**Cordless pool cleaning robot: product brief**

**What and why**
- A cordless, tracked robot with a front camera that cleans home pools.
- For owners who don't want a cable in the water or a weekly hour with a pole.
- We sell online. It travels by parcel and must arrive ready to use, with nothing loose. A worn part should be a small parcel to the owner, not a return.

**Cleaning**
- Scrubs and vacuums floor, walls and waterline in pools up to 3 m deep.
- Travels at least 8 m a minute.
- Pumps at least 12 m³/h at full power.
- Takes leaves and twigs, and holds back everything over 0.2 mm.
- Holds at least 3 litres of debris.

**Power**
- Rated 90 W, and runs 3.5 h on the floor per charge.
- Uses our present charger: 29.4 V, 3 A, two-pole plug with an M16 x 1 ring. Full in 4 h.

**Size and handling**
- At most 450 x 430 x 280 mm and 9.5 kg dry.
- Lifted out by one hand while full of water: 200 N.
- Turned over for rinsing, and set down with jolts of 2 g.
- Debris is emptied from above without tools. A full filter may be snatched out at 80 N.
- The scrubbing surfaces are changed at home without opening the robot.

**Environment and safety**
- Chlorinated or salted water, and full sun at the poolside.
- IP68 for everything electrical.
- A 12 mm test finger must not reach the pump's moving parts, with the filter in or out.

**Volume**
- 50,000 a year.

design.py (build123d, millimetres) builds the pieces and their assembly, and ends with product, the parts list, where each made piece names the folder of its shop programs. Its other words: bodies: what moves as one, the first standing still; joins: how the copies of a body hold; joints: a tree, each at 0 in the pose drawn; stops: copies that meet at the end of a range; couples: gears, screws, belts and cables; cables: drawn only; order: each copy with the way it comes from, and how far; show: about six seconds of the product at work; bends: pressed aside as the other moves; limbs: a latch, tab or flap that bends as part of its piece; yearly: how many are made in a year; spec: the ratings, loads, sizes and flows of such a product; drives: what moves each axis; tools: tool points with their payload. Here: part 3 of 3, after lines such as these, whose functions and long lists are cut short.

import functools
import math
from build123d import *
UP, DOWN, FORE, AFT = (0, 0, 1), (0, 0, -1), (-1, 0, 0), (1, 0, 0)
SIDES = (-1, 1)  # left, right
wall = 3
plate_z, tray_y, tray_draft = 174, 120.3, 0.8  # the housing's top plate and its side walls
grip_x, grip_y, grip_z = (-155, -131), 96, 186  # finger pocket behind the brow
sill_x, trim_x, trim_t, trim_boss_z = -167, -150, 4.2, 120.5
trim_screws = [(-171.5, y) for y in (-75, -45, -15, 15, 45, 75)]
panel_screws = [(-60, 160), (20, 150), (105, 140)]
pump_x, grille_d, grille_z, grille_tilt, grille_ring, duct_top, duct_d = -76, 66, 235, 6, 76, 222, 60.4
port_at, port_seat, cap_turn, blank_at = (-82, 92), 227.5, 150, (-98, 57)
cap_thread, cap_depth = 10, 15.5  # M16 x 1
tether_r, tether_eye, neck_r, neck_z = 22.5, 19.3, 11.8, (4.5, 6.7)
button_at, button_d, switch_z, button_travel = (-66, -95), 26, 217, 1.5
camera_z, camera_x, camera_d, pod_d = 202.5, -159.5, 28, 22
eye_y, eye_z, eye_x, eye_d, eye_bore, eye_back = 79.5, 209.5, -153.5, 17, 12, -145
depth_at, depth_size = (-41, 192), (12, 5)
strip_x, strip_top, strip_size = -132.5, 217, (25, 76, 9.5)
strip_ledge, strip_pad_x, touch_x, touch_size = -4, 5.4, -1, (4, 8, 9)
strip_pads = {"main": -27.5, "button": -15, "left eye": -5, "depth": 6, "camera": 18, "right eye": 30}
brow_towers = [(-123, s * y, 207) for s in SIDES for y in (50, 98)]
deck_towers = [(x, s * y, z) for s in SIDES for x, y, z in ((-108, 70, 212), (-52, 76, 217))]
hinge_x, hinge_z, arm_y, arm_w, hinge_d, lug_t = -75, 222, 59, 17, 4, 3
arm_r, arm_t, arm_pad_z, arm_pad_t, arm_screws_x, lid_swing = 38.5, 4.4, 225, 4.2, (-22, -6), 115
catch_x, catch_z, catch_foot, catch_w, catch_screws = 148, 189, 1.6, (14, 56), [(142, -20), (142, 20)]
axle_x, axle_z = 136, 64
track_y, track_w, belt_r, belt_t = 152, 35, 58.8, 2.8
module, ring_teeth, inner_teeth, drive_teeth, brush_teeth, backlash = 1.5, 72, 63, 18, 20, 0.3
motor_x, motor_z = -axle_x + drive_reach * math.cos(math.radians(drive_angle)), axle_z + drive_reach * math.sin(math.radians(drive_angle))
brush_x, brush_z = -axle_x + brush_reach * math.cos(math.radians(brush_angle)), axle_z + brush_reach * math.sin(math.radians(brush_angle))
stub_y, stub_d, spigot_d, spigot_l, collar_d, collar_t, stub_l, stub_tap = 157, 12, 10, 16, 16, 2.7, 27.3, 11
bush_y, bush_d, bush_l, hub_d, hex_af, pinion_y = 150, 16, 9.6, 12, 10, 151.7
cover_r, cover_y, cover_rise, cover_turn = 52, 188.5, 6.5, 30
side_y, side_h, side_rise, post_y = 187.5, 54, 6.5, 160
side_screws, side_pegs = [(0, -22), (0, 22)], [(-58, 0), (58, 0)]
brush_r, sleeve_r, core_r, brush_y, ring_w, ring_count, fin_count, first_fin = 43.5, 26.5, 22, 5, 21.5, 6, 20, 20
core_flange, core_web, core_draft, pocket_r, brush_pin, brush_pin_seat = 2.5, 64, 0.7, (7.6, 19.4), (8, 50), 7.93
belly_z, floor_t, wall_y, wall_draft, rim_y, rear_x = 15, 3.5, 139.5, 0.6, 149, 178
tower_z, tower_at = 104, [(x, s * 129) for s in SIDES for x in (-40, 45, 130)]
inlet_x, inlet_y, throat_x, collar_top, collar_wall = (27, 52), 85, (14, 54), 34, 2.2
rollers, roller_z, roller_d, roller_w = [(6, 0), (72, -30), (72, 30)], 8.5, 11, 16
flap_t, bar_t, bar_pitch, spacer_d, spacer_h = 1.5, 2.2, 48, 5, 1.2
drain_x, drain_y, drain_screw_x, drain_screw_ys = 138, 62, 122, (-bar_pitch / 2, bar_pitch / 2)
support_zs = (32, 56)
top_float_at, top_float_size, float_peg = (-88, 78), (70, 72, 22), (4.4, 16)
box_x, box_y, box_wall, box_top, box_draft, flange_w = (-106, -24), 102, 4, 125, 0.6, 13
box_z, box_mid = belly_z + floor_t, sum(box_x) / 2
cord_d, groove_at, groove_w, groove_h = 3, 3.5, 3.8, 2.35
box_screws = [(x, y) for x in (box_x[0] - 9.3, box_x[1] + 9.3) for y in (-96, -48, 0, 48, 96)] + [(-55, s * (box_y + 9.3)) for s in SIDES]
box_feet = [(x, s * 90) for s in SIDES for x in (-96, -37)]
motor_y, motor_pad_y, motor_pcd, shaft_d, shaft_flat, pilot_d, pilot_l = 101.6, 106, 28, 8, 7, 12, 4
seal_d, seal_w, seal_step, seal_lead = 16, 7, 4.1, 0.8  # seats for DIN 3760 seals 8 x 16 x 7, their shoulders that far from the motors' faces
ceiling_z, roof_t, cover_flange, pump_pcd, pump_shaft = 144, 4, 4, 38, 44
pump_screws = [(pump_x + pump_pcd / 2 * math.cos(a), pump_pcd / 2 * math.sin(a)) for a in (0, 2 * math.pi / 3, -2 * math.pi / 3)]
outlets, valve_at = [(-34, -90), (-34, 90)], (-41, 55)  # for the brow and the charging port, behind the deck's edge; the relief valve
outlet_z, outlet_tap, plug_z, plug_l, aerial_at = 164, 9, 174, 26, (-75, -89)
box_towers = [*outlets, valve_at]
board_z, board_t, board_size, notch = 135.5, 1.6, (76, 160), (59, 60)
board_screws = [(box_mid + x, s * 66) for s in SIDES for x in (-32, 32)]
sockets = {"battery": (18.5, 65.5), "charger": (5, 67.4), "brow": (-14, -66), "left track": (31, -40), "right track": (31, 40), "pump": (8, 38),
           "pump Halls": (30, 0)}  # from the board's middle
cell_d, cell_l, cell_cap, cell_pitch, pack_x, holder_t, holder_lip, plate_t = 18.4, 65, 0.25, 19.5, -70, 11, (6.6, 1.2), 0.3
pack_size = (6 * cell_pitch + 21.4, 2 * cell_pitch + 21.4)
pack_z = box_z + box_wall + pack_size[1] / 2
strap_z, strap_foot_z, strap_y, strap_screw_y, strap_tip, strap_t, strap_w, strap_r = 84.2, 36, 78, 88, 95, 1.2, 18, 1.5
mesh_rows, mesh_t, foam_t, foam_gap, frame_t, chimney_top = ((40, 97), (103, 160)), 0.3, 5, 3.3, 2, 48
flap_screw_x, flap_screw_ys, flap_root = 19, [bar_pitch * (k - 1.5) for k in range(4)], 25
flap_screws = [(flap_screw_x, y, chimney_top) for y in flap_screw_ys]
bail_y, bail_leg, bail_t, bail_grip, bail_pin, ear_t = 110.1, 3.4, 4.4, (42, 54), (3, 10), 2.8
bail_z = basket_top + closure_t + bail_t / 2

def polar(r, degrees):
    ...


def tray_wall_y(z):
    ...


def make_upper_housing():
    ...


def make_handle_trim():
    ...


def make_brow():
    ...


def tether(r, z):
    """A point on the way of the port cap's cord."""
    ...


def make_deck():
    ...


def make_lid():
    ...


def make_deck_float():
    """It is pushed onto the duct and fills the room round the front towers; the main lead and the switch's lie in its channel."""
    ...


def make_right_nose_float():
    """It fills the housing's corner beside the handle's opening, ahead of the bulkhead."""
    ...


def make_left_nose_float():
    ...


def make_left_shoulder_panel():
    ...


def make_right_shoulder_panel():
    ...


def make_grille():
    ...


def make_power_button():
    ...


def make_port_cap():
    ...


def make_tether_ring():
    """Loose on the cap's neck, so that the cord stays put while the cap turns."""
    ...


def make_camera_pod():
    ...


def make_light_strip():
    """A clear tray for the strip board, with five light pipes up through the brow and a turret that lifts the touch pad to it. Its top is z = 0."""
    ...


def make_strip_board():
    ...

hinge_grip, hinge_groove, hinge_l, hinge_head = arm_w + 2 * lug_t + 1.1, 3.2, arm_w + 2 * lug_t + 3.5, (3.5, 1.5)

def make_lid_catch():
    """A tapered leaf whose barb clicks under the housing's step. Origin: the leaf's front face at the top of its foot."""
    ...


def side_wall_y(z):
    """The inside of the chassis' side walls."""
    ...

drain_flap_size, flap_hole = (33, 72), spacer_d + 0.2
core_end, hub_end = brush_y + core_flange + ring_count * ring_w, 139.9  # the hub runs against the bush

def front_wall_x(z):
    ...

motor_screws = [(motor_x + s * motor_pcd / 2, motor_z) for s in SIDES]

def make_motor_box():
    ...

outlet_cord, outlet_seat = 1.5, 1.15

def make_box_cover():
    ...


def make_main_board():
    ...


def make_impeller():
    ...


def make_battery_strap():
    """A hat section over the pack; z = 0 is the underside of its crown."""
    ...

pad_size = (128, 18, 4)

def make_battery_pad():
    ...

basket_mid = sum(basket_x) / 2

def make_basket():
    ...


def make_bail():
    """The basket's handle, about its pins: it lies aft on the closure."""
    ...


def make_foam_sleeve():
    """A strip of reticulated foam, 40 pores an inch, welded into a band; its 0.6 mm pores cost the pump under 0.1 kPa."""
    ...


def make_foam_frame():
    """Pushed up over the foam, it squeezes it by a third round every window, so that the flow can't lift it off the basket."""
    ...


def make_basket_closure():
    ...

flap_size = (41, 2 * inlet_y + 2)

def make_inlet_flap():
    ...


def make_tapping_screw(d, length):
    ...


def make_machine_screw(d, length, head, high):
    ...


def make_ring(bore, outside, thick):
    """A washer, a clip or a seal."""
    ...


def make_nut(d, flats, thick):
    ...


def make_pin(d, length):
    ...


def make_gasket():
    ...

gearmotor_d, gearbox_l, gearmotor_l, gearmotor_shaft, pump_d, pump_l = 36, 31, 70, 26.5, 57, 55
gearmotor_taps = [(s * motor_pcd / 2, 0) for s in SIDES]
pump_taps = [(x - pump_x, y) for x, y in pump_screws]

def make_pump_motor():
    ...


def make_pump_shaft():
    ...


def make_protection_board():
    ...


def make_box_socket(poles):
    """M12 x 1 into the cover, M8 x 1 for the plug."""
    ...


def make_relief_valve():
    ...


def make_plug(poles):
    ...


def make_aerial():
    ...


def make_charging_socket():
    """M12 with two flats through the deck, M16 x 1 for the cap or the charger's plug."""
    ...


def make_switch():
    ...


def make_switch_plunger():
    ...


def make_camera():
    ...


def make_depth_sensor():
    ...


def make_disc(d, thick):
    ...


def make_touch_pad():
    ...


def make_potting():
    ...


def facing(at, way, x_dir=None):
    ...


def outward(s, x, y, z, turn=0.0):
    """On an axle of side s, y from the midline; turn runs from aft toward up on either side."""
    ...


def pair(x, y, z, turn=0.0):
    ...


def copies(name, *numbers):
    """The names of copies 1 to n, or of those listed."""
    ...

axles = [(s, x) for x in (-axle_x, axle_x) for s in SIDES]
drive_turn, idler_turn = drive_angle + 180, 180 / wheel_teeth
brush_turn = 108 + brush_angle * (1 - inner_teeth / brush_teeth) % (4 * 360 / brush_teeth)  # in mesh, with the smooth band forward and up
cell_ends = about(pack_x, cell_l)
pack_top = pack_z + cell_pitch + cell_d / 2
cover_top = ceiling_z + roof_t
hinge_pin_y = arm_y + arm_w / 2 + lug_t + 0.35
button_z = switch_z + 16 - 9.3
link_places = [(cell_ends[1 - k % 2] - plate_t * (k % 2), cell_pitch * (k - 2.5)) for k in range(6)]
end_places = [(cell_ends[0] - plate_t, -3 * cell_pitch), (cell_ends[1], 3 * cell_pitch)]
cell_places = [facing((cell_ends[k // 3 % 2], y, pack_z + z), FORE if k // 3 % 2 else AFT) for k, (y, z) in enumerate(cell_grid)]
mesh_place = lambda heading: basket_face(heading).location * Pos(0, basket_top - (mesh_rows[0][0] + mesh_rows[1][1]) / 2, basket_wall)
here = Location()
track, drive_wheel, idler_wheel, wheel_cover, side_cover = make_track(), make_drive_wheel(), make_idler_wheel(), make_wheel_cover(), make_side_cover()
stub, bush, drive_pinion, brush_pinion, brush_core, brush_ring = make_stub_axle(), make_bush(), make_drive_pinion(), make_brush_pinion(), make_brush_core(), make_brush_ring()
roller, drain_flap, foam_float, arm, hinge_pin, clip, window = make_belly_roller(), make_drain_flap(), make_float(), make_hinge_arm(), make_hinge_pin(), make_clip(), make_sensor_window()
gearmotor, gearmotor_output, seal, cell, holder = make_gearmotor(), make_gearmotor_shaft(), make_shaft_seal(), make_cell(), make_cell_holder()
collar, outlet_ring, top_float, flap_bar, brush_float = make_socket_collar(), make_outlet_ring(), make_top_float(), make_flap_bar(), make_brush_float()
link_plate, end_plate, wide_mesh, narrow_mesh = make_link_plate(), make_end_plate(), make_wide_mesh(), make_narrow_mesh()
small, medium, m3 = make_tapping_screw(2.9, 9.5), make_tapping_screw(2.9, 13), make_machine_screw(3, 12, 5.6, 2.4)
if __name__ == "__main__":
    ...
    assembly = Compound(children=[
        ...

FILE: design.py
        *[facing((front_wall_x(z) + floor_t + 0.05, 0, z), AFT) * medium for z in support_zs],  # Support screw
        *[place * brush_core for place in pair(brush_x, brush_y, brush_z, brush_turn)],  # Brush core
        *[outward(s * k, brush_x, k * y, brush_z, brush_turn) * brush_float for s in SIDES for y, k in ((brush_y + 1, 1), (core_end - 1, -1))],  # Brush float
        *[outward(-1, brush_x, -s * (brush_y + core_flange + (k + 0.5) * ring_w) - ring_w / 2, brush_z, brush_turn) * brush_ring for s in SIDES for k in range(ring_count)],  # Brush ring
        *[place * brush_pinion for place in pair(brush_x, pinion_y, brush_z, brush_turn)],  # Brush pinion
        *[place * drive_pinion for place in pair(motor_x, pinion_y, motor_z, drive_turn)],  # Drive pinion
        *[place * drive_wheel for place in pair(-axle_x, track_y, axle_z)],  # Drive wheel
        *[place * idler_wheel for place in pair(axle_x, track_y, axle_z, idler_turn)],  # Idler wheel
        *[outward(s, x, stub_y + stub_l, axle_z) * make_ring(5.3, 15, 1.2) for s, x in axles],  # Wheel washer
        *[outward(s, x, stub_y + stub_l + 1.2, axle_z) * make_machine_screw(5, 10, 9.5, 3.7) for s, x in axles],  # Wheel screw
        *[place * track for place in pair(0, track_y, axle_z)],  # Track
        *[outward(s, x, cover_y, axle_z, cover_turn + idler_turn * (x > 0)) * wheel_cover for s, x in axles],  # Wheel cover
        *[place * side_cover for place in pair(0, side_y, axle_z)],  # Side cover
        *[facing((x, s * (side_wall_y(axle_z + z) - 0.04), axle_z + z), (0, -s, 0)) * make_tapping_screw(4.2, 32) for s in SIDES for x, z in side_screws],  # Side screw
        here * make_motor_box(),  # Motor box-1
        *[facing((x, y, belly_z), DOWN) * make_tapping_screw(3.5, 13) for x, y in box_feet],  # Belly screw
        *[place * cell for place in cell_places],  # Cell
        *[place * Pos(0, 0, cell_l - cell_cap) * make_ring(10.5, 17.6, cell_cap) for place in cell_places],  # Cell insulator
        *[facing((x, 0, pack_z), (-s, 0, 0), (0, s, 0)) * holder for x, s in zip(cell_ends, SIDES)],  # Cell holder
        *[facing((x, y, pack_z), AFT, (0, 1, 0)) * link_plate for x, y in link_places],  # Link plate
        *[facing((x, y, pack_z), AFT, (0, 1, 0)) * end_plate for x, y in end_places],  # End plate
        outward(1, pack_x, pack_size[0] / 2, pack_z + 3) * make_protection_board(),  # Protection board-1
        Pos(pack_x, 0, strap_z - pad_size[2]) * Rot(0, 0, 90) * make_battery_pad(),  # Battery pad-1
        Pos(pack_x, 0, strap_z) * Rot(0, 0, 90) * make_battery_strap(),  # Battery strap-1
        *[Pos(pack_x, s * strap_screw_y, strap_foot_z + strap_t) * make_tapping_screw(3.5, 13) for s in SIDES],  # Strap screw
        *[place * gearmotor for place in pair(motor_x, motor_y, motor_z)],  # Gearmotor
        *[place * gearmotor_output for place in pair(motor_x, motor_y, motor_z, drive_turn)],  # Gearmotor shaft
        *[place * seal for place in pair(motor_x, motor_y + seal_step, motor_z) + [Pos(pump_x, 0, ceiling_z + seal_step + k * seal_w) for k in range(2)]],  # Shaft seal
        *[place * make_ring(3, 6, 1) for place in [outward(s, x, motor_pad_y, z) for s in SIDES for x, z in motor_screws] + [Pos(x, y, cover_top) for x, y in pump_screws]],  # Sealing washer
        *[place * m3 for place in [outward(s, x, motor_pad_y + 1, z) for s in SIDES for x, z in motor_screws] + [Pos(x, y, cover_top + 1) for x, y in pump_screws]],  # Motor screw
        Pos(box_mid, 0, box_top - groove_h + cord_d / 2) * make_gasket(),  # Gasket-1
        here * make_box_cover(),  # Box cover-1
        *[Pos(x, y, box_top + cover_flange) * medium for x, y in box_screws],  # Cover screw
        Pos(pump_x, 0, ceiling_z) * make_pump_motor(),  # Pump motor-1
        Pos(pump_x, 0, ceiling_z) * make_pump_shaft(),  # Pump shaft-1
        Pos(pump_x, 0, plate_z) * make_impeller(),  # Impeller-1
        Pos(pump_x, 0, ceiling_z + pump_shaft + 3) * m3,  # Impeller screw-1
        *[Pos(x, y, outlet_z - outlet_seat / 2) * outlet_ring for x, y in box_towers],  # Socket seal
        Pos(*outlets[0], outlet_z) * make_box_socket(8),  # Box socket-1
        Pos(*outlets[0], plug_z) * make_plug(8),  # Plug-1
        Pos(*outlets[1], outlet_z) * make_box_socket(4),  # Supply socket-1
        Pos(*outlets[1], plug_z) * make_plug(4),  # Supply plug-1
        *[Pos(x, y, outlet_z + 4.2) * collar for x, y in outlets],  # Socket collar
        Pos(*valve_at, outlet_z) * make_relief_valve(),  # Relief valve-1
        *[facing((top_float_at[0], s * top_float_at[1], cover_top), UP, (s, 0, 0)) * top_float for s in SIDES],  # Top float
        facing((*aerial_at, ceiling_z), DOWN, AFT) * make_aerial(),  # Aerial-1
        facing((box_mid, 0, board_z + board_t), DOWN, AFT) * make_main_board(),  # Main board-1
        *[facing((x, y, board_z), DOWN) * small for x, y in board_screws],  # Board screw
        here * make_upper_housing(),  # Upper housing-1
        *[facing((x, y, tower_z - 3), DOWN) * make_tapping_screw(4.2, 13) for x, y in tower_at],  # Housing screw
        here * make_handle_trim(),  # Handle trim-1
        *[facing((x, y, trim_boss_z - 2.5), DOWN) * small for x, y in trim_screws],  # Trim screw
        here * make_left_nose_float(),  # Left nose float-1
        here * make_right_nose_float(),  # Right nose float-1
        here * make_deck_float(),  # Deck float-1
        here * make_brow(),  # Brow-1
        here * make_deck(),  # Deck-1
        *[facing((x, y, z - 2.5), DOWN) * medium for x, y, z in brow_towers + deck_towers],  # Roof screw
        here * make_left_shoulder_panel(),  # Left shoulder panel-1
        here * make_right_shoulder_panel(),  # Right shoulder panel-1
        *[facing((x, s * (tray_wall_y(z) - wall - 0.04), z), (0, -s, 0)) * small for s in SIDES for x, z in panel_screws],  # Panel screw
        Pos(pump_x, 0, duct_top) * make_grille(),  # Grille-1
        Pos(*button_at, switch_z) * make_switch(),  # Power switch-1
        Pos(*button_at, switch_z) * make_switch_plunger(),  # Switch plunger-1
        Pos(*button_at, button_z) * make_power_button(),  # Power button-1
        Pos(*port_at, port_seat) * make_charging_socket(),  # Charging socket-1
        Pos(*port_at, port_seat - wall - 5) * make_nut(12, 15, 5),  # Socket nut-1
        Pos(*port_at, port_seat + 3.5) * make_port_cap(),  # Port cap-1
        Pos(*port_at, port_seat + 3.5 + neck_z[0]) * Rot(0, 0, cap_turn) * make_tether_ring(),  # Tether ring-1
        Pos(*port_at, port_seat + 2) * make_ring(16, 20.6, 1.8),  # Cap seal-1
        facing((camera_x, 0, camera_z), FORE) * make_camera_pod(),  # Camera pod-1
        facing((camera_x - 1, 0, camera_z), FORE) * make_disc(16, 1.5),  # Camera glass-1
        facing((camera_x, 0, camera_z), FORE) * make_camera(),  # Camera-1
        *[facing((eye_x, s * eye_y, eye_z), FORE) * window for s in SIDES],  # Sensor window
        *[facing((eye_x - 1, s * eye_y, eye_z), AFT) * make_disc(8.9, 9) for s in SIDES],  # Infrared sensor
        facing((-157, *depth_at), FORE, (0, 1, 0)) * make_depth_sensor(),  # Depth sensor-1
        Pos(strip_x, 0, strip_top) * make_light_strip(),  # Light strip-1
        Pos(strip_x, 0, strip_top + strip_ledge - 1) * make_strip_board(),  # Strip board-1
        Pos(strip_x + touch_x, 0, strip_top + strip_ledge) * make_touch_pad(),  # Touch pad-1
        Pos(strip_x, 0, strip_top) * make_potting(),  # Potting-1
        here * make_lid(),  # Lid-1
        *[outward(-1, hinge_x, -s * arm_y, hinge_z) * arm for s in SIDES],  # Hinge arm
        *[facing((x, s * arm_y, arm_pad_z - arm_pad_t), DOWN) * medium for s in SIDES for x in arm_screws_x],  # Arm screw
        *[facing((hinge_x, s * hinge_pin_y, hinge_z), (0, -s, 0)) * hinge_pin for s in SIDES],  # Hinge pin
        *[facing((hinge_x, s * (hinge_pin_y - hinge_grip - 0.05), hinge_z), (0, -s, 0), DOWN) * clip for s in SIDES],  # Hinge clip
        Pos(catch_x, 0, catch_z) * make_lid_catch(),  # Lid catch-1
        *[facing((x, y, catch_z - catch_foot), DOWN) * small for x, y in catch_screws],  # Catch screw
        here * make_basket(),  # Basket-1
        *[mesh_place(heading) * wide_mesh for heading in (0, 180)],  # Wide mesh
        *[mesh_place(heading) * narrow_mesh for heading in (90, 270)],  # Narrow mesh
        here * make_foam_sleeve(),  # Foam sleeve-1
        here * make_foam_frame(),  # Foam frame-1
        Pos(flap_screw_x, 0, chimney_top) * make_inlet_flap(),  # Inlet flap-1
        *[Pos(x, y, z + spacer_h + bar_t) * small for x, y, z in flap_screws],  # Flap screw
        here * make_basket_closure(),  # Basket closure-1
        Pos(basket_mid, 0, bail_z) * make_bail(),  # Bail-1
        *[place * make_pin(*bail_pin) for place in pair(basket_mid, bail_y - bail_pin[1] / 2, bail_z)],  # Bail pin
    ])

# ---- Product
shell, gloss, grey, black, lime, white = "#2b2e34 plastic", "#34373d plastic", "#4b4e55 plastic", "#1d1e21 plastic", "#c3d22e plastic", "#e8e8e4 plastic"
made = {  # material, finish
    "Chassis": ("PC-ABS", black), "Upper housing": ("ASA", shell), "Brow": ("ASA", gloss),
    "Deck": ("ASA", gloss), "Lid": ("ASA", gloss), "Left shoulder panel": ("ASA", shell),
    "Right shoulder panel": ("ASA", shell), "Handle trim": ("ASA", lime), "Grille": ("ASA", lime),
    "Power button": ("ASA", "#4a4e38 plastic"), "Port cap": ("ASA", black), "Camera pod": ("ASA", grey),
    "Sensor window": ("PC", "#7d8189 plastic"), "Light strip": ("PC", white), "Strip board": ("FR4", "green plastic"),
    "Main board": ("FR4", "green plastic"), "Hinge arm": ("PBT-GF30", black), "Hinge pin": ("stainless steel 316", "stainless steel"),
    "Lid catch": ("acetal (POM)", black), "Belly roller": ("acetal (POM)", black), "Belly strip": ("TPE", "black rubber"),
    "Drain flap": ("silicone", "black rubber"), "Float": ("foam", "white foam"), "Stub axle": ("stainless steel 316", "stainless steel"),
    "Bush": ("acetal (POM)", black), "Brush support": ("ABS", shell), "Brush core": ("ABS", shell),
    "Brush ring": ("TPE", "#25262a rubber"), "Brush pinion": ("acetal (POM)", black), "Drive pinion": ("acetal (POM)", black),
    "Drive wheel": ("acetal (POM)", black), "Idler wheel": ("acetal (POM)", black), "Track": ("TPU", "#3a3b40 rubber"),
    "Wheel cover": ("ASA", grey), "Side cover": ("ASA", grey), "Motor box": ("PBT-GF30", black),
    "Box cover": ("PBT-GF30", black), "Impeller": ("PP-GF30", black), "Cell holder": ("PC-ABS V0", black),
    "Link plate": ("steel DC01", "nickel"), "End plate": ("steel DC01", "nickel"), "Battery strap": ("galvanised steel DX51D", "zinc steel"),
    "Battery pad": ("foam", "black foam"), "Basket": ("PP", white), "Basket closure": ("PP", white),
    "Wide mesh": ("fabric", "#d5d8d8 fabric"), "Narrow mesh": ("fabric", "#d5d8d8 fabric"), "Foam sleeve": ("foam", "#30506e foam"),
    "Inlet flap": ("rubber EPDM", "black rubber"), "Socket collar": ("foam", "black foam"), "Flap bar": ("acetal (POM)", black),
    "Foam frame": ("PP", white), "Deck float": ("foam", "black foam"), "Brush float": ("foam", "white foam"), "Tether ring": ("TPU", "black rubber"),
    "Top float": ("foam", "white foam"), "Bail": ("PP-GF30", black), "Left nose float": ("foam", "black foam"), "Right nose float": ("foam", "black foam"),
}
fasteners = {  # the machine screws come with a locking patch on their threads
    "Support screw": "TAPPING 2.9x13", "Side screw": "TAPPING 4.2x32", "Belly screw": "TAPPING 3.5x13", "Strap screw": "TAPPING 3.5x13",
    "Cover screw": "TAPPING 2.9x13", "Board screw": "TAPPING 2.9x9.5", "Housing screw": "TAPPING 4.2x13", "Trim screw": "TAPPING 2.9x9.5",
    "Roof screw": "TAPPING 2.9x13", "Panel screw": "TAPPING 2.9x9.5", "Arm screw": "TAPPING 2.9x13", "Catch screw": "TAPPING 2.9x9.5",
    "Wheel screw": "ISO7045 M5x10", "Motor screw": "ISO7045 M3x12", "Impeller screw": "ISO7045 M3x12", "Drain screw": "TAPPING 2.9x9.5",
    "Flap screw": "TAPPING 2.9x9.5", "Hinge clip": "DIN6799 3.2",
}


def thread(male, d, pitch, z0, z1, x=0, y=0):
    return {"male": male, "d": d, "pitch": pitch, "from": [x, y, z0], "to": [x, y, z1]}


def unit(name, material, finish, grams, *threads):
    return {"bought": name, "material": material, "finish": finish, "grams": grams, **({"threads": list(threads)} if threads else {})}


# The motors are stock frames and windings, ordered with long stainless shafts; the pump's is ceramic-coated where its seals run
track_motor = "geared DC motor 36 mm 24 V 8 W, 27:1, 100 rpm, 0.5 N m, with Hall encoder"
pump_motor = "brushless motor 57 mm 24 V 55 W, 2800 rpm, 0.18 N m, with Hall sensors and stainless shaft"
push_switch = "sealed snap-in push switch 12 mm IP68, momentary, 36 V 0.1 A"
signal_poles, supply_poles = "8 poles, 30 V 1.5 A", "4 poles, 30 V 3 A"
pieces = {name: {"folder": name.lower().replace(" ", "_"), "material": material, "finish": finish} for name, (material, finish) in made.items()}
pieces |= {name: {"bought": size, "material": "stainless steel 316", "finish": "stainless steel"} for name, size in fasteners.items()}
pieces |= {
    "Roller pin": unit("knurled pin 3 x 24, A4", "stainless steel 316", "stainless steel", 1.3),
    "Bail pin": unit("knurled pin 3 x 10, A4", "stainless steel 316", "stainless steel", 0.6),
    "Brush pin": unit("centre-knurled pin 8 x 50, A4", "stainless steel 316", "stainless steel", 20),
    "Wheel washer": unit("large washer ISO 7093 M5, A4", "stainless steel 316", "stainless steel", 1.5),
    "Sealing washer": unit("bonded sealing washer M3, A4 with EPDM face", "stainless steel 316", "stainless steel", 0.1),
    "Gearmotor": unit(track_motor, "steel", "zinc steel", 380, *[thread(False, 3, 0.5, 0, -9.5, x, y) for x, y in gearmotor_taps]),
    "Gearmotor shaft": unit(track_motor, "stainless steel 316", "stainless steel", 18),
    "Pump motor": unit(pump_motor, "aluminium", "black paint", 570, *[thread(False, 3, 0.5, 0, -9.5, x, y) for x, y in pump_taps]),
    "Pump shaft": unit(pump_motor, "stainless steel 316", "stainless steel", 37, thread(False, 3, 0.5, pump_shaft, pump_shaft - 10.5)),
    "Shaft seal": unit("double-lip shaft seal 8x16x7 FKM", "rubber FKM", "black rubber", 2),
    "Gasket": unit("O-ring 181x3 EPDM", "rubber EPDM", "black rubber", 5),
    "Cap seal": unit("flat seal 16x20.6x1.8 EPDM", "rubber EPDM", "black rubber", 0.3),
    "Cell": unit("lithium-ion cell 18650, 3.6 V 2600 mAh, flat top, in a steel can", "steel DC01", "#3f7fc0 paint", 46),
    "Cell insulator": unit("self-adhesive fibre insulating ring 10.5x17.6x0.25", "card", "green plastic", 0.05),
    "Protection board": unit("lithium battery protection board (BMS) 7S 25.2 V 15 A with balancing, fuse and thermistor", "FR4", "green plastic", 25),
    # Neither plug fits the other's socket
    **{name: unit(f"keyed M8 panel socket IP68, {rating}, M12x1 front mount, with leads", "stainless steel 316", "stainless steel", 10,
                  thread(True, 12, 1, 0, -8), thread(False, 8, 1, plug_z - outlet_z, plug_z - outlet_z - 7.5))
       for name, rating in (("Box socket", signal_poles), ("Supply socket", supply_poles))},
    **{name: unit(f"keyed M8 plug IP68, {rating}, with its lead", "stainless steel 316", "stainless steel", 8, thread(True, 8, 1, 0, -6))
       for name, rating in (("Plug", signal_poles), ("Supply plug", supply_poles))},
    "Relief valve": unit("screw-in pressure relief valve M12x1 IP68, opens outward at 0.3 bar", "acetal (POM)", "black plastic", 3, thread(True, 12, 1, 0, -8)),
    "Socket seal": unit("O-ring 12x1.5 EPDM", "rubber EPDM", "black rubber", 0.1),
    "Aerial": unit("stick-on aerial 2.4 GHz with U.FL lead", "FR4", "black plastic", 1),
    "Socket nut": unit("panel nut M12x1", "PA6", "black plastic", 1, thread(False, 12, 1, 0, 5)),
    "Charging socket": unit("two-pole panel socket IP68, 30 V 5 A, potted, M12x1 with two flats", "PA6", "black plastic", 10, thread(True, 12, 1, 0, -11), thread(True, 16, 1, 2, 13)),
    "Power switch": unit(push_switch, "PA6", "black plastic", 5),
    "Switch plunger": unit(push_switch, "PA6", "black plastic", 1),
    "Camera": unit("potted camera module 5 V 1 W with vision processor", "PC", "#101418 plastic", 8),

    "Camera glass": unit("glass disc 16 x 1.5", "glass", "clear", 0.8),
    "Infrared sensor": unit("potted infrared distance sensor 3.3 V", "PC", "black plastic", 2),
    "Depth sensor": unit("potted water pressure sensor 3.3 V, 2 bar", "PC", "black plastic", 2),
    "Touch pad": unit("self-adhesive conductive foam pad 4 x 8 x 9", "foam", "grey foam", 0.1),
    "Potting": unit("polyurethane potting resin", "resin", "black plastic", 8),
}
pieces["Stub axle"]["threads"] = [thread(False, 5, 0.8, stub_l, stub_l - stub_tap)]
pieces["Port cap"]["threads"] = [thread(False, 16, 1, 0, cap_thread)]
pieces["Box cover"]["threads"] = [thread(False, 12, 1, outlet_z - outlet_seat, outlet_z - outlet_tap, x, y) for x, y in box_towers]
pieces["Lid catch"]["flexible"] = True

LEFT, RIGHT = (0, -1, 0), (0, 1, 0)
hands = [("left", 1, -1), ("right", 2, 1)]  # name, copy number, side
rings = lambda n: copies("Brush ring", n * ring_count)[-ring_count:]

bodies = {"body": ["Chassis-1"]}
joints, couples, drives = [], [], []


def hinge(name, at, axis=LEFT, **more):
    joints.append({"name": name, "type": "hinge", "on": "body", "moves": name, "at": at, "axis": axis, **more})


for hand, n, s in hands:
    bodies |= {f"{hand} track": [f"Drive wheel-{n}", f"Wheel cover-{n}"], f"{hand} idler": [f"Idler wheel-{n}", f"Wheel cover-{n + 2}"],
               f"{hand} pinion": [f"Drive pinion-{n}", f"Gearmotor shaft-{n}"],
               f"{hand} brush": [f"Brush core-{n}", f"Brush pinion-{n}", *rings(n), *copies("Brush float", 2 * n - 1, 2 * n)]}
    hinge(f"{hand} track", (-axle_x, s * stub_y, axle_z))
    hinge(f"{hand} idler", (axle_x, s * stub_y, axle_z))
    hinge(f"{hand} pinion", (motor_x, s * bush_y, motor_z))
    hinge(f"{hand} brush", (brush_x, s * bush_y, brush_z))
    couples += [{"follows": f"{hand} pinion", "drive": f"{hand} track", "ratio": -ring_teeth / drive_teeth, "between": [f"Drive pinion-{n}", f"Drive wheel-{n}"]},
                {"follows": f"{hand} brush", "drive": f"{hand} track", "ratio": inner_teeth / brush_teeth, "between": [f"Brush pinion-{n}", f"Drive wheel-{n}"]},
                {"follows": f"{hand} idler", "drive": f"{hand} track", "between": [f"Idler wheel-{n}", f"Drive wheel-{n}"], "belt": f"Track-{n}"}]
    drives.append({"joint": f"{hand} track", "by": [f"Gearmotor-{n}", f"Gearmotor shaft-{n}"], "rated": 1.8, "peak": 4.5, "speed": 150})
for k, (x, y) in enumerate(rollers, 1):
    bodies[f"roller {k}"] = [f"Belly roller-{k}"]
    hinge(f"roller {k}", (x, y, roller_z))
meshes = copies("Wide mesh", 2) + copies("Narrow mesh", 2)
bodies |= {"impeller": ["Impeller-1", "Pump shaft-1", "Impeller screw-1"], "button": ["Power button-1", "Switch plunger-1"],
           "port cap": ["Port cap-1", "Tether ring-1"],  # the ring rises with the cap but doesn't turn with it
           "lid": ["Lid-1", "Lid catch-1", *copies("Hinge arm", 2), *copies("Arm screw", 4), *copies("Catch screw", 2)],
           "basket": ["Basket-1", "Basket closure-1", "Foam sleeve-1", "Foam frame-1", "Inlet flap-1", *copies("Flap bar", 3, 4), *copies("Flap screw", 4), *meshes,
                      *copies("Bail pin", 2)], "bail": ["Bail-1"]}
hinge("impeller", (pump_x, 0, plate_z), UP)  # anticlockwise from above: its left-handed blades drive the water up, and drag tightens its screw
hinge("lid", (hinge_x, 0, hinge_z), range=[0, lid_swing], holds_by=["Lid catch-1", "Upper housing-1"])
joints += [{"name": "basket", "type": "slide", "on": "body", "moves": "basket", "at": (basket_mid, 0, plate_z), "axis": UP, "range": [0, 190],
            "after": {"lid": lid_swing}, "comes_out": True, "holds_by": "hand"},  # it sinks back onto its rim, where the shut lid's ribs keep it
           {"name": "bail", "type": "hinge", "on": "basket", "moves": "bail", "at": (basket_mid, 0, bail_z), "axis": LEFT, "range": [0, 180],
            "after": {"lid": lid_swing}, "holds_by": "hand"},
           {"name": "button", "type": "slide", "on": "body", "moves": "button", "at": (*button_at, switch_z), "axis": DOWN, "range": [0, button_travel],
            "holds_by": ["Switch plunger-1", "Power switch-1"]},
           {"name": "port cap", "type": "screw", "on": "body", "moves": "port cap", "at": (*port_at, port_seat), "axis": UP, "pitch": 1, "range": [0, 3600],
            "comes_out": True, "holds_by": ["Cap seal-1", "Port cap-1"]}]
drives.append({"joint": "impeller", "by": ["Pump motor-1", "Pump shaft-1"], "rated": 0.18, "peak": 0.4, "speed": 16800})


def joined(how, base, *names):
    return [[name, base, how] for name in names]


joins = [
    # Axles and pins are knurled; the wheel also shuts the pinions in, they the bushes, and the deck the button
    *joined("press", "Chassis-1", *copies("Stub axle", 4), *copies("Bush", 4), *copies("Roller pin", 3)), *joined("snap", "Chassis-1", "Belly strip-1"),
    *joined("glue", "Chassis-1", *copies("Float", 2)), *joined("press", "Brush support-1", "Brush pin-1"),
    *joined("glue", "Upper housing-1", "Left nose float-1", "Right nose float-1"), *joined("press", "Upper housing-1", "Deck float-1"),
    *joined("glue", "Box cover-1", "Aerial-1"), *joined("press", "Box cover-1", *copies("Top float", 2)),
    *joined("press", "Box socket-1", "Socket collar-1"), *joined("press", "Supply socket-1", "Socket collar-2"),
    *joined("press", "Motor box-1", *copies("Shaft seal", 2)), *joined("press", "Box cover-1", *copies("Shaft seal", 3, 4)),
    *joined("press", "Cell holder-1", *copies("Cell", 21)), *joined("press", "Cell holder-2", *copies("Cell", 21)),
    *[[f"Cell insulator-{k}", f"Cell-{k}", "glue"] for k in range(1, 22)],
    # Spot welds on the cells
    *[[f"Link plate-{k + 1}", f"Cell-{3 * k + j}", "weld"] for k in range(6) for j in range(1, 7)],
    *[[f"End plate-{n}", f"Cell-{first + j}", "weld"] for n, first in ((1, 1), (2, 19)) for j in range(3)],
    *joined("glue", "Protection board-1", *copies("Cell holder", 2)), *joined("glue", "Battery strap-1", "Battery pad-1"),
    *joined("glue", "Brow-1", "Camera pod-1", "Light strip-1", "Depth sensor-1", *copies("Sensor window", 2)),
    *joined("glue", "Camera pod-1", "Camera-1", "Camera glass-1"), *joined("glue", "Light strip-1", "Strip board-1", "Potting-1"),
    *joined("glue", "Strip board-1", "Touch pad-1"), *joined("press", "Basket-1", *copies("Bail pin", 2)),
    *joined("snap", "Deck-1", "Grille-1"), *joined("snap", "Port cap-1", "Tether ring-1"),
    *joined("snap", "Upper housing-1", "Power switch-1"), *joined("press", "Switch plunger-1", "Power button-1"),
    *joined("press", "Foam sleeve-1", "Basket-1", "Foam frame-1"), *joined("snap", "Basket-1", "Basket closure-1"),
    *joined("weld", "Basket-1", *meshes),  # ultrasonic
]
for hand, n, s in hands:
    joins += [[f"Wheel cover-{n}", f"Drive wheel-{n}", "snap"], [f"Wheel cover-{n + 2}", f"Idler wheel-{n}", "snap"], [f"Hinge clip-{n}", f"Hinge pin-{n}", "snap"],
              [f"Infrared sensor-{n}", f"Sensor window-{n}", "glue"], *joined("snap", f"Brush core-{n}", *rings(n)),
              *joined("press", f"Brush core-{n}", f"Brush pinion-{n}", *copies("Brush float", 2 * n - 1, 2 * n))]


def put(names, way=None, travel=0, **more):
    return {"put": [names] if isinstance(names, str) else names, **({"from": way, "travel": travel} if way else {}), **more}


def from_sides(name, travel, count=2):
    """Odd copies from the left and even ones from the right."""
    return [put(copies(name, count)[n - 1::2], (0, s, 0), travel) for _, n, s in hands]


def group(name, *steps):
    return {"group": name, "steps": list(steps)}


insulators = [[f"Cell insulator-{k + 1}" for k in range(21) if k // 3 % 2 == fore] for fore in (1, 0)]  # on the plus ends in front, and behind
order = [
    # The sealed box. Its loops of lead let the cover stand on edge beside it while battery and motors are plugged in; it is leak-tested by the valve's port
    group("pack", put("Cell holder-1"), put(insulators[0], AFT, 20), put(copies("Cell", 21), AFT, 80), put(insulators[1], AFT, 10), put("Cell holder-2", AFT, 20),
          put([*copies("Link plate", 1, 3, 5), "End plate-2"], AFT, 10), put([*copies("Link plate", 2, 4, 6), "End plate-1"], FORE, 10),
          put("Protection board-1", RIGHT, 20)),
    group("strap", put("Battery strap-1"), put("Battery pad-1", DOWN, 55)),
    group("cover", put("Box cover-1"), put(["Shaft seal-3", *copies("Socket seal", 3)], UP, 30), put("Shaft seal-4", UP, 30),
          put(["Box socket-1", "Supply socket-1"], UP, 20), put(copies("Socket collar", 2), UP, 15), put("Aerial-1", DOWN, 25),
          put(["Pump motor-1", "Pump shaft-1"], DOWN, 70), put(copies("Sealing washer", 5, 6, 7), UP, 50), put(copies("Motor screw", 5, 6, 7), UP, 60),
          put("Main board-1", DOWN, 60), put(copies("Board screw", 4), DOWN, 60), put("Impeller-1", UP, 25), put("Impeller screw-1", UP, 20)),
    group("box", put("Motor box-1"), *from_sides("Shaft seal", 20), put("@pack", UP, 120), put("@strap", UP, 100), put(copies("Strap screw", 2), UP, 110),
          *[put([f"Gearmotor-{n}", f"Gearmotor shaft-{n}"], path=[(0, -s * (gearmotor_shaft + 2), 0), (0, 0, 50)]) for hand, n, s in hands],
          *[put(copies(name, 2 * n - 1, 2 * n), (0, s, 0), 45) for name in ("Sealing washer", "Motor screw") for hand, n, s in hands],
          put("Gasket-1", UP, 10), put("@cover", UP, 45), put(copies("Cover screw", len(box_screws)), UP, 85), put("Relief valve-1", UP, 40),
          put(copies("Top float", 2), UP, 50)),
    # Brush rollers and filter
    *[group(f"{hand} roller", put(f"Brush core-{n}"), put(f"Brush float-{2 * n - 1}", (0, -s, 0), 70), put(f"Brush float-{2 * n}", (0, s, 0), 70))
      for hand, n, s in hands],
    group("brushes", put("Brush support-1"), put("Brush pin-1", LEFT, 40), put("@left roller", LEFT, 30), put("@right roller", RIGHT, 30)),
    group("basket", put("Basket-1"), *[put(mesh, path=[(*polar(-5, heading), 0), (0, 0, 150)]) for mesh, heading in zip(meshes, (0, 180, 90, 270))],
          put("Inlet flap-1", UP, 140), put(copies("Flap bar", 3, 4), UP, 140), put(copies("Flap screw", 4), UP, 140),
          put("Foam sleeve-1", DOWN, 150), put("Foam frame-1", DOWN, 150), put("Basket closure-1", UP, 30), put("Bail-1", UP, 15), *from_sides("Bail pin", 15)),
    # The upper shell. Camera, sensors and switch hang on the potted strip by their leads. Camera and sensors go into the brow from inside, and the switch's lead
    # slips through the slot in its hood before the brow is set down: no lead is threaded
    group("lid", put("Lid-1"), put([*copies("Hinge arm", 2), "Lid catch-1"], DOWN, 80), put(copies("Arm screw", 4) + copies("Catch screw", 2), DOWN, 80)),
    group("lamps", put("Strip board-1"), put("Touch pad-1", UP, 10)),
    group("strip", put("Light strip-1"), put("@lamps", DOWN, 20), put("Potting-1", in_place="poured")),
    group("pod", put("Camera pod-1"), put("Camera glass-1", FORE, 10)),
    group("brow", put("Brow-1"), put(["@pod"], FORE, 30), put(copies("Sensor window", 2), FORE, 30),
          put(["Camera-1", *copies("Infrared sensor", 2), "Depth sensor-1"], path=[(16, 0, 0), (0, 0, -50)]), put("@strip", DOWN, 55)),
    group("deck", put("Deck-1"), put("Charging socket-1", UP, 30), put("Socket nut-1", DOWN, 20), put("Cap seal-1", UP, 20), put("Port cap-1", UP, 20),
          put("Tether ring-1", UP, 20)),
    group("top", put("Upper housing-1"), put("Handle trim-1", path=[(24, 0, 0), (0, 0, -120)]), put(copies("Trim screw", len(trim_screws)), DOWN, 80),
          put("Deck float-1", UP, 60), put(["Power switch-1", "Switch plunger-1"], UP, 30), put("@brow", UP, 70),
          put("Left shoulder panel-1", LEFT, 40), put("Right shoulder panel-1", RIGHT, 40),
          *[put(copies("Panel screw", 3 * n)[-3:], path=[(0, -s * 15, 0), (0, 0, -120)]) for hand, n, s in hands],
          put("@basket", UP, 220), put("@lid", UP, 90), *[put(f"Hinge pin-{n}", path=[(0, s * (hinge_l + 2), 0), (0, 0, 30)]) for hand, n, s in hands],
          put(copies("Hinge clip", 2), UP, 25), put("Power button-1", UP, 30), put("@deck", UP, 40),
          put(copies("Roof screw", 8), DOWN, 210), put(["Left nose float-1", "Right nose float-1"], DOWN, 120), put("Grille-1", UP, 30)),
    # The chassis and its fittings
    put("Chassis-1"), put(copies("Belly roller", 3), DOWN, 20),
    put(copies("Roller pin", 2), path=[(0, -30, 0), (0, 0, -15)]), put("Roller pin-3", path=[(0, 30, 0), (0, 0, -15)]),
    put(["Belly strip-1", *copies("Drain flap", 2)], DOWN, 20), put(copies("Flap bar", 2), DOWN, 20), put(copies("Drain screw", 4), DOWN, 25),
    *[put(f"Float-{n}", path=[(0, -s * 10, 0), (0, 0, 150)]) for hand, n, s in hands], *from_sides("Stub axle", 25, 4), *from_sides("Bush", 50, 4),
    # Drives and running gear
    put("@brushes", FORE, 110), put(copies("Support screw", 2), path=[(20, 0, 0), (0, 0, 150)]), *from_sides("Brush pinion", 70),
    put("@box", UP, 170), put(copies("Belly screw", 4), DOWN, 30), *from_sides("Drive pinion", 75),
    *from_sides("Drive wheel", 40), *from_sides("Idler wheel", 40), *from_sides("Wheel washer", 15, 4), *from_sides("Wheel screw", 20, 4),
    *from_sides("Track", 45), *from_sides("Wheel cover", 20, 4), *from_sides("Side cover", 45),
    *[put(copies("Side screw", 2 * n - 1, 2 * n), path=[(0, -s * 35, 0), (0, 0, 170)]) for hand, n, s in hands],
    put("@top", UP, 190), put(copies("Housing screw", len(tower_at)), DOWN, 125),
    # The two plugs hang on the top's leads, and are screwed in from above with the lid open
    put(["Plug-1", "Supply plug-1"], UP, 80),
    *[put(copies("Brush ring", 2 * ring_count)[k::2], in_place="opened") for k in (0, 1)],
]


def cable(d, colour, *way):
    return {"d": d, "finish": f"{colour} rubber", "through": [["body", at, heading] for at, heading in way]}


def socket(name, dx=0):
    return box_mid + sockets[name][0] + dx, sockets[name][1], board_z - 1.5


def to_outlet(name, outlet):
    """From a socket of the main board round its edge and up into a tower of the cover."""
    start, foot = Vector(socket(name)), Vector(*outlet, board_z - 1.5)
    way = (foot - start).normalized()
    low = foot - way * 12 - Vector(0, 0, 5)
    return [(tuple(start), tuple(way - Vector(0, 0, 0.6))), (tuple(low), tuple(way)), ((*outlet, board_z + 6), UP), ((*outlet, outlet_z - 8), UP)]


def from_plug(k):
    return (*outlets[k], plug_z + plug_l), UP


def pad(name, drop=0):
    return (strip_x + strip_pad_x, strip_pads[name], strip_top + strip_ledge - 1 - drop), UP


def to_strip(name, s, r=6.5):
    """Along the top plate from side s, and up through the potting to its pads on the strip board."""
    (x, y, z), _ = pad(name, 20)
    return [((x, y + s * r, z - r), (0, -s, 0)), pad(name, 20), pad(name)]


def over_pack(x, y, d, k):
    """From a cell plate at x, y along the top of the pack to the protection board."""
    s, run_z, bms_y = math.copysign(1, x - pack_x), pack_top + 2.8 + 0.5 * d, pack_size[0] / 2
    lane = pack_x + s * (29 - 2.2 * k)
    return [((x + s * (d / 2 + plate_t), y, pack_top - 6), UP), ((x - s * 0.5, y + 5, run_z), (-0.4 * s, 0.8, 0.3)), ((lane, y + 13, run_z), RIGHT),
            ((lane, bms_y - 4, run_z), RIGHT), ((lane, bms_y + 2 + d / 2, pack_top - 7), DOWN)]


# Rails. Pack, 21 cells in 7S3P: 25.2 V, 7.8 Ah, 15 A at most, through the protection board (balance leads, thermistor) to J1 and a 10 A fuse.
#   Charger: 29.4 V, 3 A from the socket to J2, a 4 A fuse and an ideal diode (U10, Q12), so that the socket's pins are dead in the water.
#   Logic: behind the latch Q13, which the button or the charger closes and the controller then holds. Switched off, the board takes a few microamps.
#     5 V, 1 A from U1, for camera, gate drivers and the pump's Hall sensors; 3.3 V, 0.5 A from U2, for controller, gyroscope, encoders and the strip board.
#   Motors' rail: 25.2 V, 7.2 A peak, behind Q1, which closes softly and opens when the button is pressed, the charger is plugged in, or the controller's watchdog resets it.
# Track motors: 0.5 A, limited to 1.1 A, from U5 and U6 by J3 and J4, whose leads also carry the encoders. They have no brakes.
# Pump: 2.6 A from the half bridges Q3 to Q8 by J5; a shunt, U11 and U12 chop it at 5 A through the drivers U7 to U9. Its Hall sensors come by J6.
# The leads of button, camera, both infrared sensors and the depth sensor are soldered to the strip board, under its potting. It also has the lamps and the touch pad.
# J7 leads to the 8-pole socket for the strip board, J2 to the 4-pole one, where the charger takes two poles for each core. The aerial plugs on the controller.
cables = [
    cable(2, "black", *over_pack(cell_ends[0], end_places[0][1], 2, 0)),
    cable(2, "red", ((cell_ends[1] + 1.3, end_places[1][1], pack_z + 8), RIGHT), ((cell_ends[1] + 3, 67, pack_z + 8), RIGHT),
          ((cell_ends[1] - 9, 72.3, pack_z + 8), (-0.8, -0.6, 0))),
    *[cable(1, "white", *over_pack(cell_ends[1 - k % 2], y, 1, 1 + k // 2)) for k, (_, y) in enumerate(link_places)],
    # Service loops of 150 mm lie beside the pack and behind the track motors, well under the cover's seal
    *[cable(2, colour, ((-53 + 2 * k, 75.2, 68), RIGHT), ((-53 + 2 * k, 86 + k, 56), DOWN), ((-42.5, 86 + 1.2 * k, 40), AFT), ((-33, 86 + 1.2 * k, 52), UP),
            ((-34, 84 + 1.2 * k, 74), (-0.2, -0.3, 1)), (socket("battery", 2 * k)[:2] + (112,), UP), (socket("battery", 2 * k), UP))
      for colour, k in (("red", -1), ("black", 1))],
    *[cable(3, "black", ((motor_x + gearmotor_d / 2 - 0.4, s * 40, motor_z), AFT), ((-54, s * 52, 100), (0, s, -0.1)), ((-54, s * 84, 98), (0, s, 0)),
            ((-42, s * 96, 98), AFT), ((-30, s * 84, 98), (0, -s, 0)), ((-33, s * 53, 98), (-0.1, -s, 0)), (socket(f"{hand} track")[:2] + (111,), UP),
            (socket(f"{hand} track"), UP)) for hand, n, s in hands],
    cable(3, "blue", ((pump_x + polar(pump_d / 2, 40)[0], polar(pump_d / 2, 40)[1], 114), (0.4, 0.9, 0)), (socket("pump")[:2] + (127,), UP), (socket("pump"), UP)),
    cable(2.5, "black", ((pump_x + pump_d / 2, 0, 112), AFT), (socket("pump Halls")[:2] + (124,), UP), (socket("pump Halls"), UP)),
    *[cable(3, "grey", *to_outlet(name, outlet)) for name, outlet in zip(("brow", "charger"), outlets)],
    cable(1.1, "black", ((-79, -54, board_z - 3), LEFT), ((-90, -78, board_z - 3), (-0.3, -0.95, 0)), ((-87, -87, 139), (0.6, -0.4, 0.7)), ((*aerial_at, ceiling_z - 1.3), AFT)),
    cable(4.5, "black", from_plug(0), ((-45, -103, 216), (-0.7, -0.7, 0)), ((-68, -113, 209), (-1, 0, -0.3)), ((-95, -86, 201), (-0.2, 1, -0.1)),
          ((-99, -58, 197), (-0.3, 1, -0.1)), ((-114, -37, 195), (-0.75, 0.65, 0)), pad("main")),
    cable(3.5, "black", from_plug(1), ((-46, 91, 212), FORE), ((-58, 92, 200), DOWN), ((-70, 92, 188), FORE), ((*port_at, 200), UP), ((*port_at, port_seat - 16), UP)),
    cable(2.5, "black", ((*button_at, switch_z - 15), DOWN), ((-66, -103, 190), (0, -1, -0.5)), ((-77, -113, 185), (-1, 0, -0.2)), ((-94, -90, 182), (-0.2, 1, 0)),
          ((-98, -60, 182), (-0.3, 1, 0)), ((-115, -43, 182), (-0.8, 0.6, 0)), *to_strip("button", -1, 8)),
    *[cable(2, "black", ((eye_x + 8, s * eye_y, eye_z), AFT), ((-136, s * 69, 204), (0, -s, -0.5)), ((-134, s * 50, 193), (0.2, -s, -0.45)),
            *to_strip(f"{hand} eye", s)) for hand, n, s in hands],
    cable(2, "black", ((-148, *depth_at), AFT), ((-137, -30, 191), (0.3, 1, -0.05)), *to_strip("depth", -1)),
    cable(2.5, "black", ((camera_x + 11, 0, camera_z), AFT), ((-139, 10, 200), (-0.1, 1, -0.5)), ((-143, 33, 195), (0, 1, -0.2)), ((-133, 43, 191), (1, -0.1, -0.1)),
          ((-125, 34, 185), (-0.2, -0.9, -0.4)), *to_strip("camera", 1, 8)),
    # The port cap's cord, knotted under its ring's eye and under the deck
    cable(1.2, "black", (tether(tether_eye, 7), UP), (tether(21.8, 17), (*polar(1, cap_turn), 0)), (tether(25.5, 9), DOWN), (tether(tether_r, 0), DOWN), (tether(tether_r, -6), DOWN)),
]
cables[-1]["through"][0][0] = "port cap"

product = {
    "name": "Cordless tracked pool cleaner with front camera", "yearly": 50000, "pieces": pieces, "bodies": bodies, "joins": joins, "joints": joints,
    "couples": couples, "drives": drives,
    "stops": [{"joint": "lid", "at": 0, "between": ["Lid-1", "Upper housing-1"]}, {"joint": "lid", "at": lid_swing, "between": ["Hinge arm-1", "Deck-1"]},
              {"joint": "basket", "at": 0, "between": ["Basket-1", "Upper housing-1"]},
              *[{"joint": "bail", "at": angle, "between": ["Bail-1", "Basket closure-1"]} for angle in (0, 180)],
              {"joint": "button", "at": button_travel, "between": ["Switch plunger-1", "Power switch-1"]}],
    "bends": [["Lid catch-1", "Upper housing-1"]],
    "limbs": [{"name": "inlet flap", "of": "Inlet flap-1", "box": [(flap_root - flap_screw_x, -inlet_y - 2, -1), (flap_size[0], inlet_y + 2, flap_t + 1)],
               "at": (flap_root, 0, chimney_top + flap_t), "axis": LEFT, "range": [0, 70]},
              *[{"name": f"{hand} drain", "of": f"Drain flap-{n}", "box": [(6, -drain_flap_size[1], -1), (drain_flap_size[0], drain_flap_size[1], flap_t + 1)],
                 "at": (drain_screw_x + 6, s * drain_y, belly_z - flap_t), "axis": RIGHT, "range": [0, 25]} for hand, n, s in hands]],
    "tools": [{"on": "Basket-1", "at": (basket_mid, 0, chimney_top), "payload_kg": 1}],  # a basket of wet leaves, estimated
    "cables": cables, "order": order,
    "show": [{"move": {"button": button_travel}, "seconds": 0.3}, {"move": {"button": 0}, "light": True, "seconds": 0.3},
             {"move": {"left track": 360, "right track": 360, "impeller": 2880, "inlet flap": 60}, "seconds": 2.4, "steady": True},
             {"move": {"left track": 240, "right track": 480, "impeller": 4320}, "seconds": 1, "steady": True},
             {"move": {"lid": lid_swing, "inlet flap": 0}, "seconds": 0.9}, {"move": {"bail": 90}, "seconds": 0.4}, {"move": {"basket": 170}, "seconds": 1}],
    "spec": {"size": [400, 390, 250], "grams": 8500, "volts": 25.2, "watts": 90, "ip": 68, "run_hours": 3.5,
             "loads": [{"on": "Upper housing-1", "newtons": 200, "way": UP, "at": (sum(grip_x) / 2, 0, grip_z - wall)},  # lifted out full of water
                       {"on": "Bail-1", "newtons": 80, "way": AFT, "at": (basket_mid + bail_grip[0], 0, bail_z)}],  # a full basket, lifted with a jerk
             "flows": [{"of": "water", "bar": 0.05, "in": (sum(inlet_x) / 2, 0, belly_z - 3), "out": (pump_x + 12, 5, grille_z - 4),
                        "open": {"inlet flap": 60}, "bore": 8}]},
}
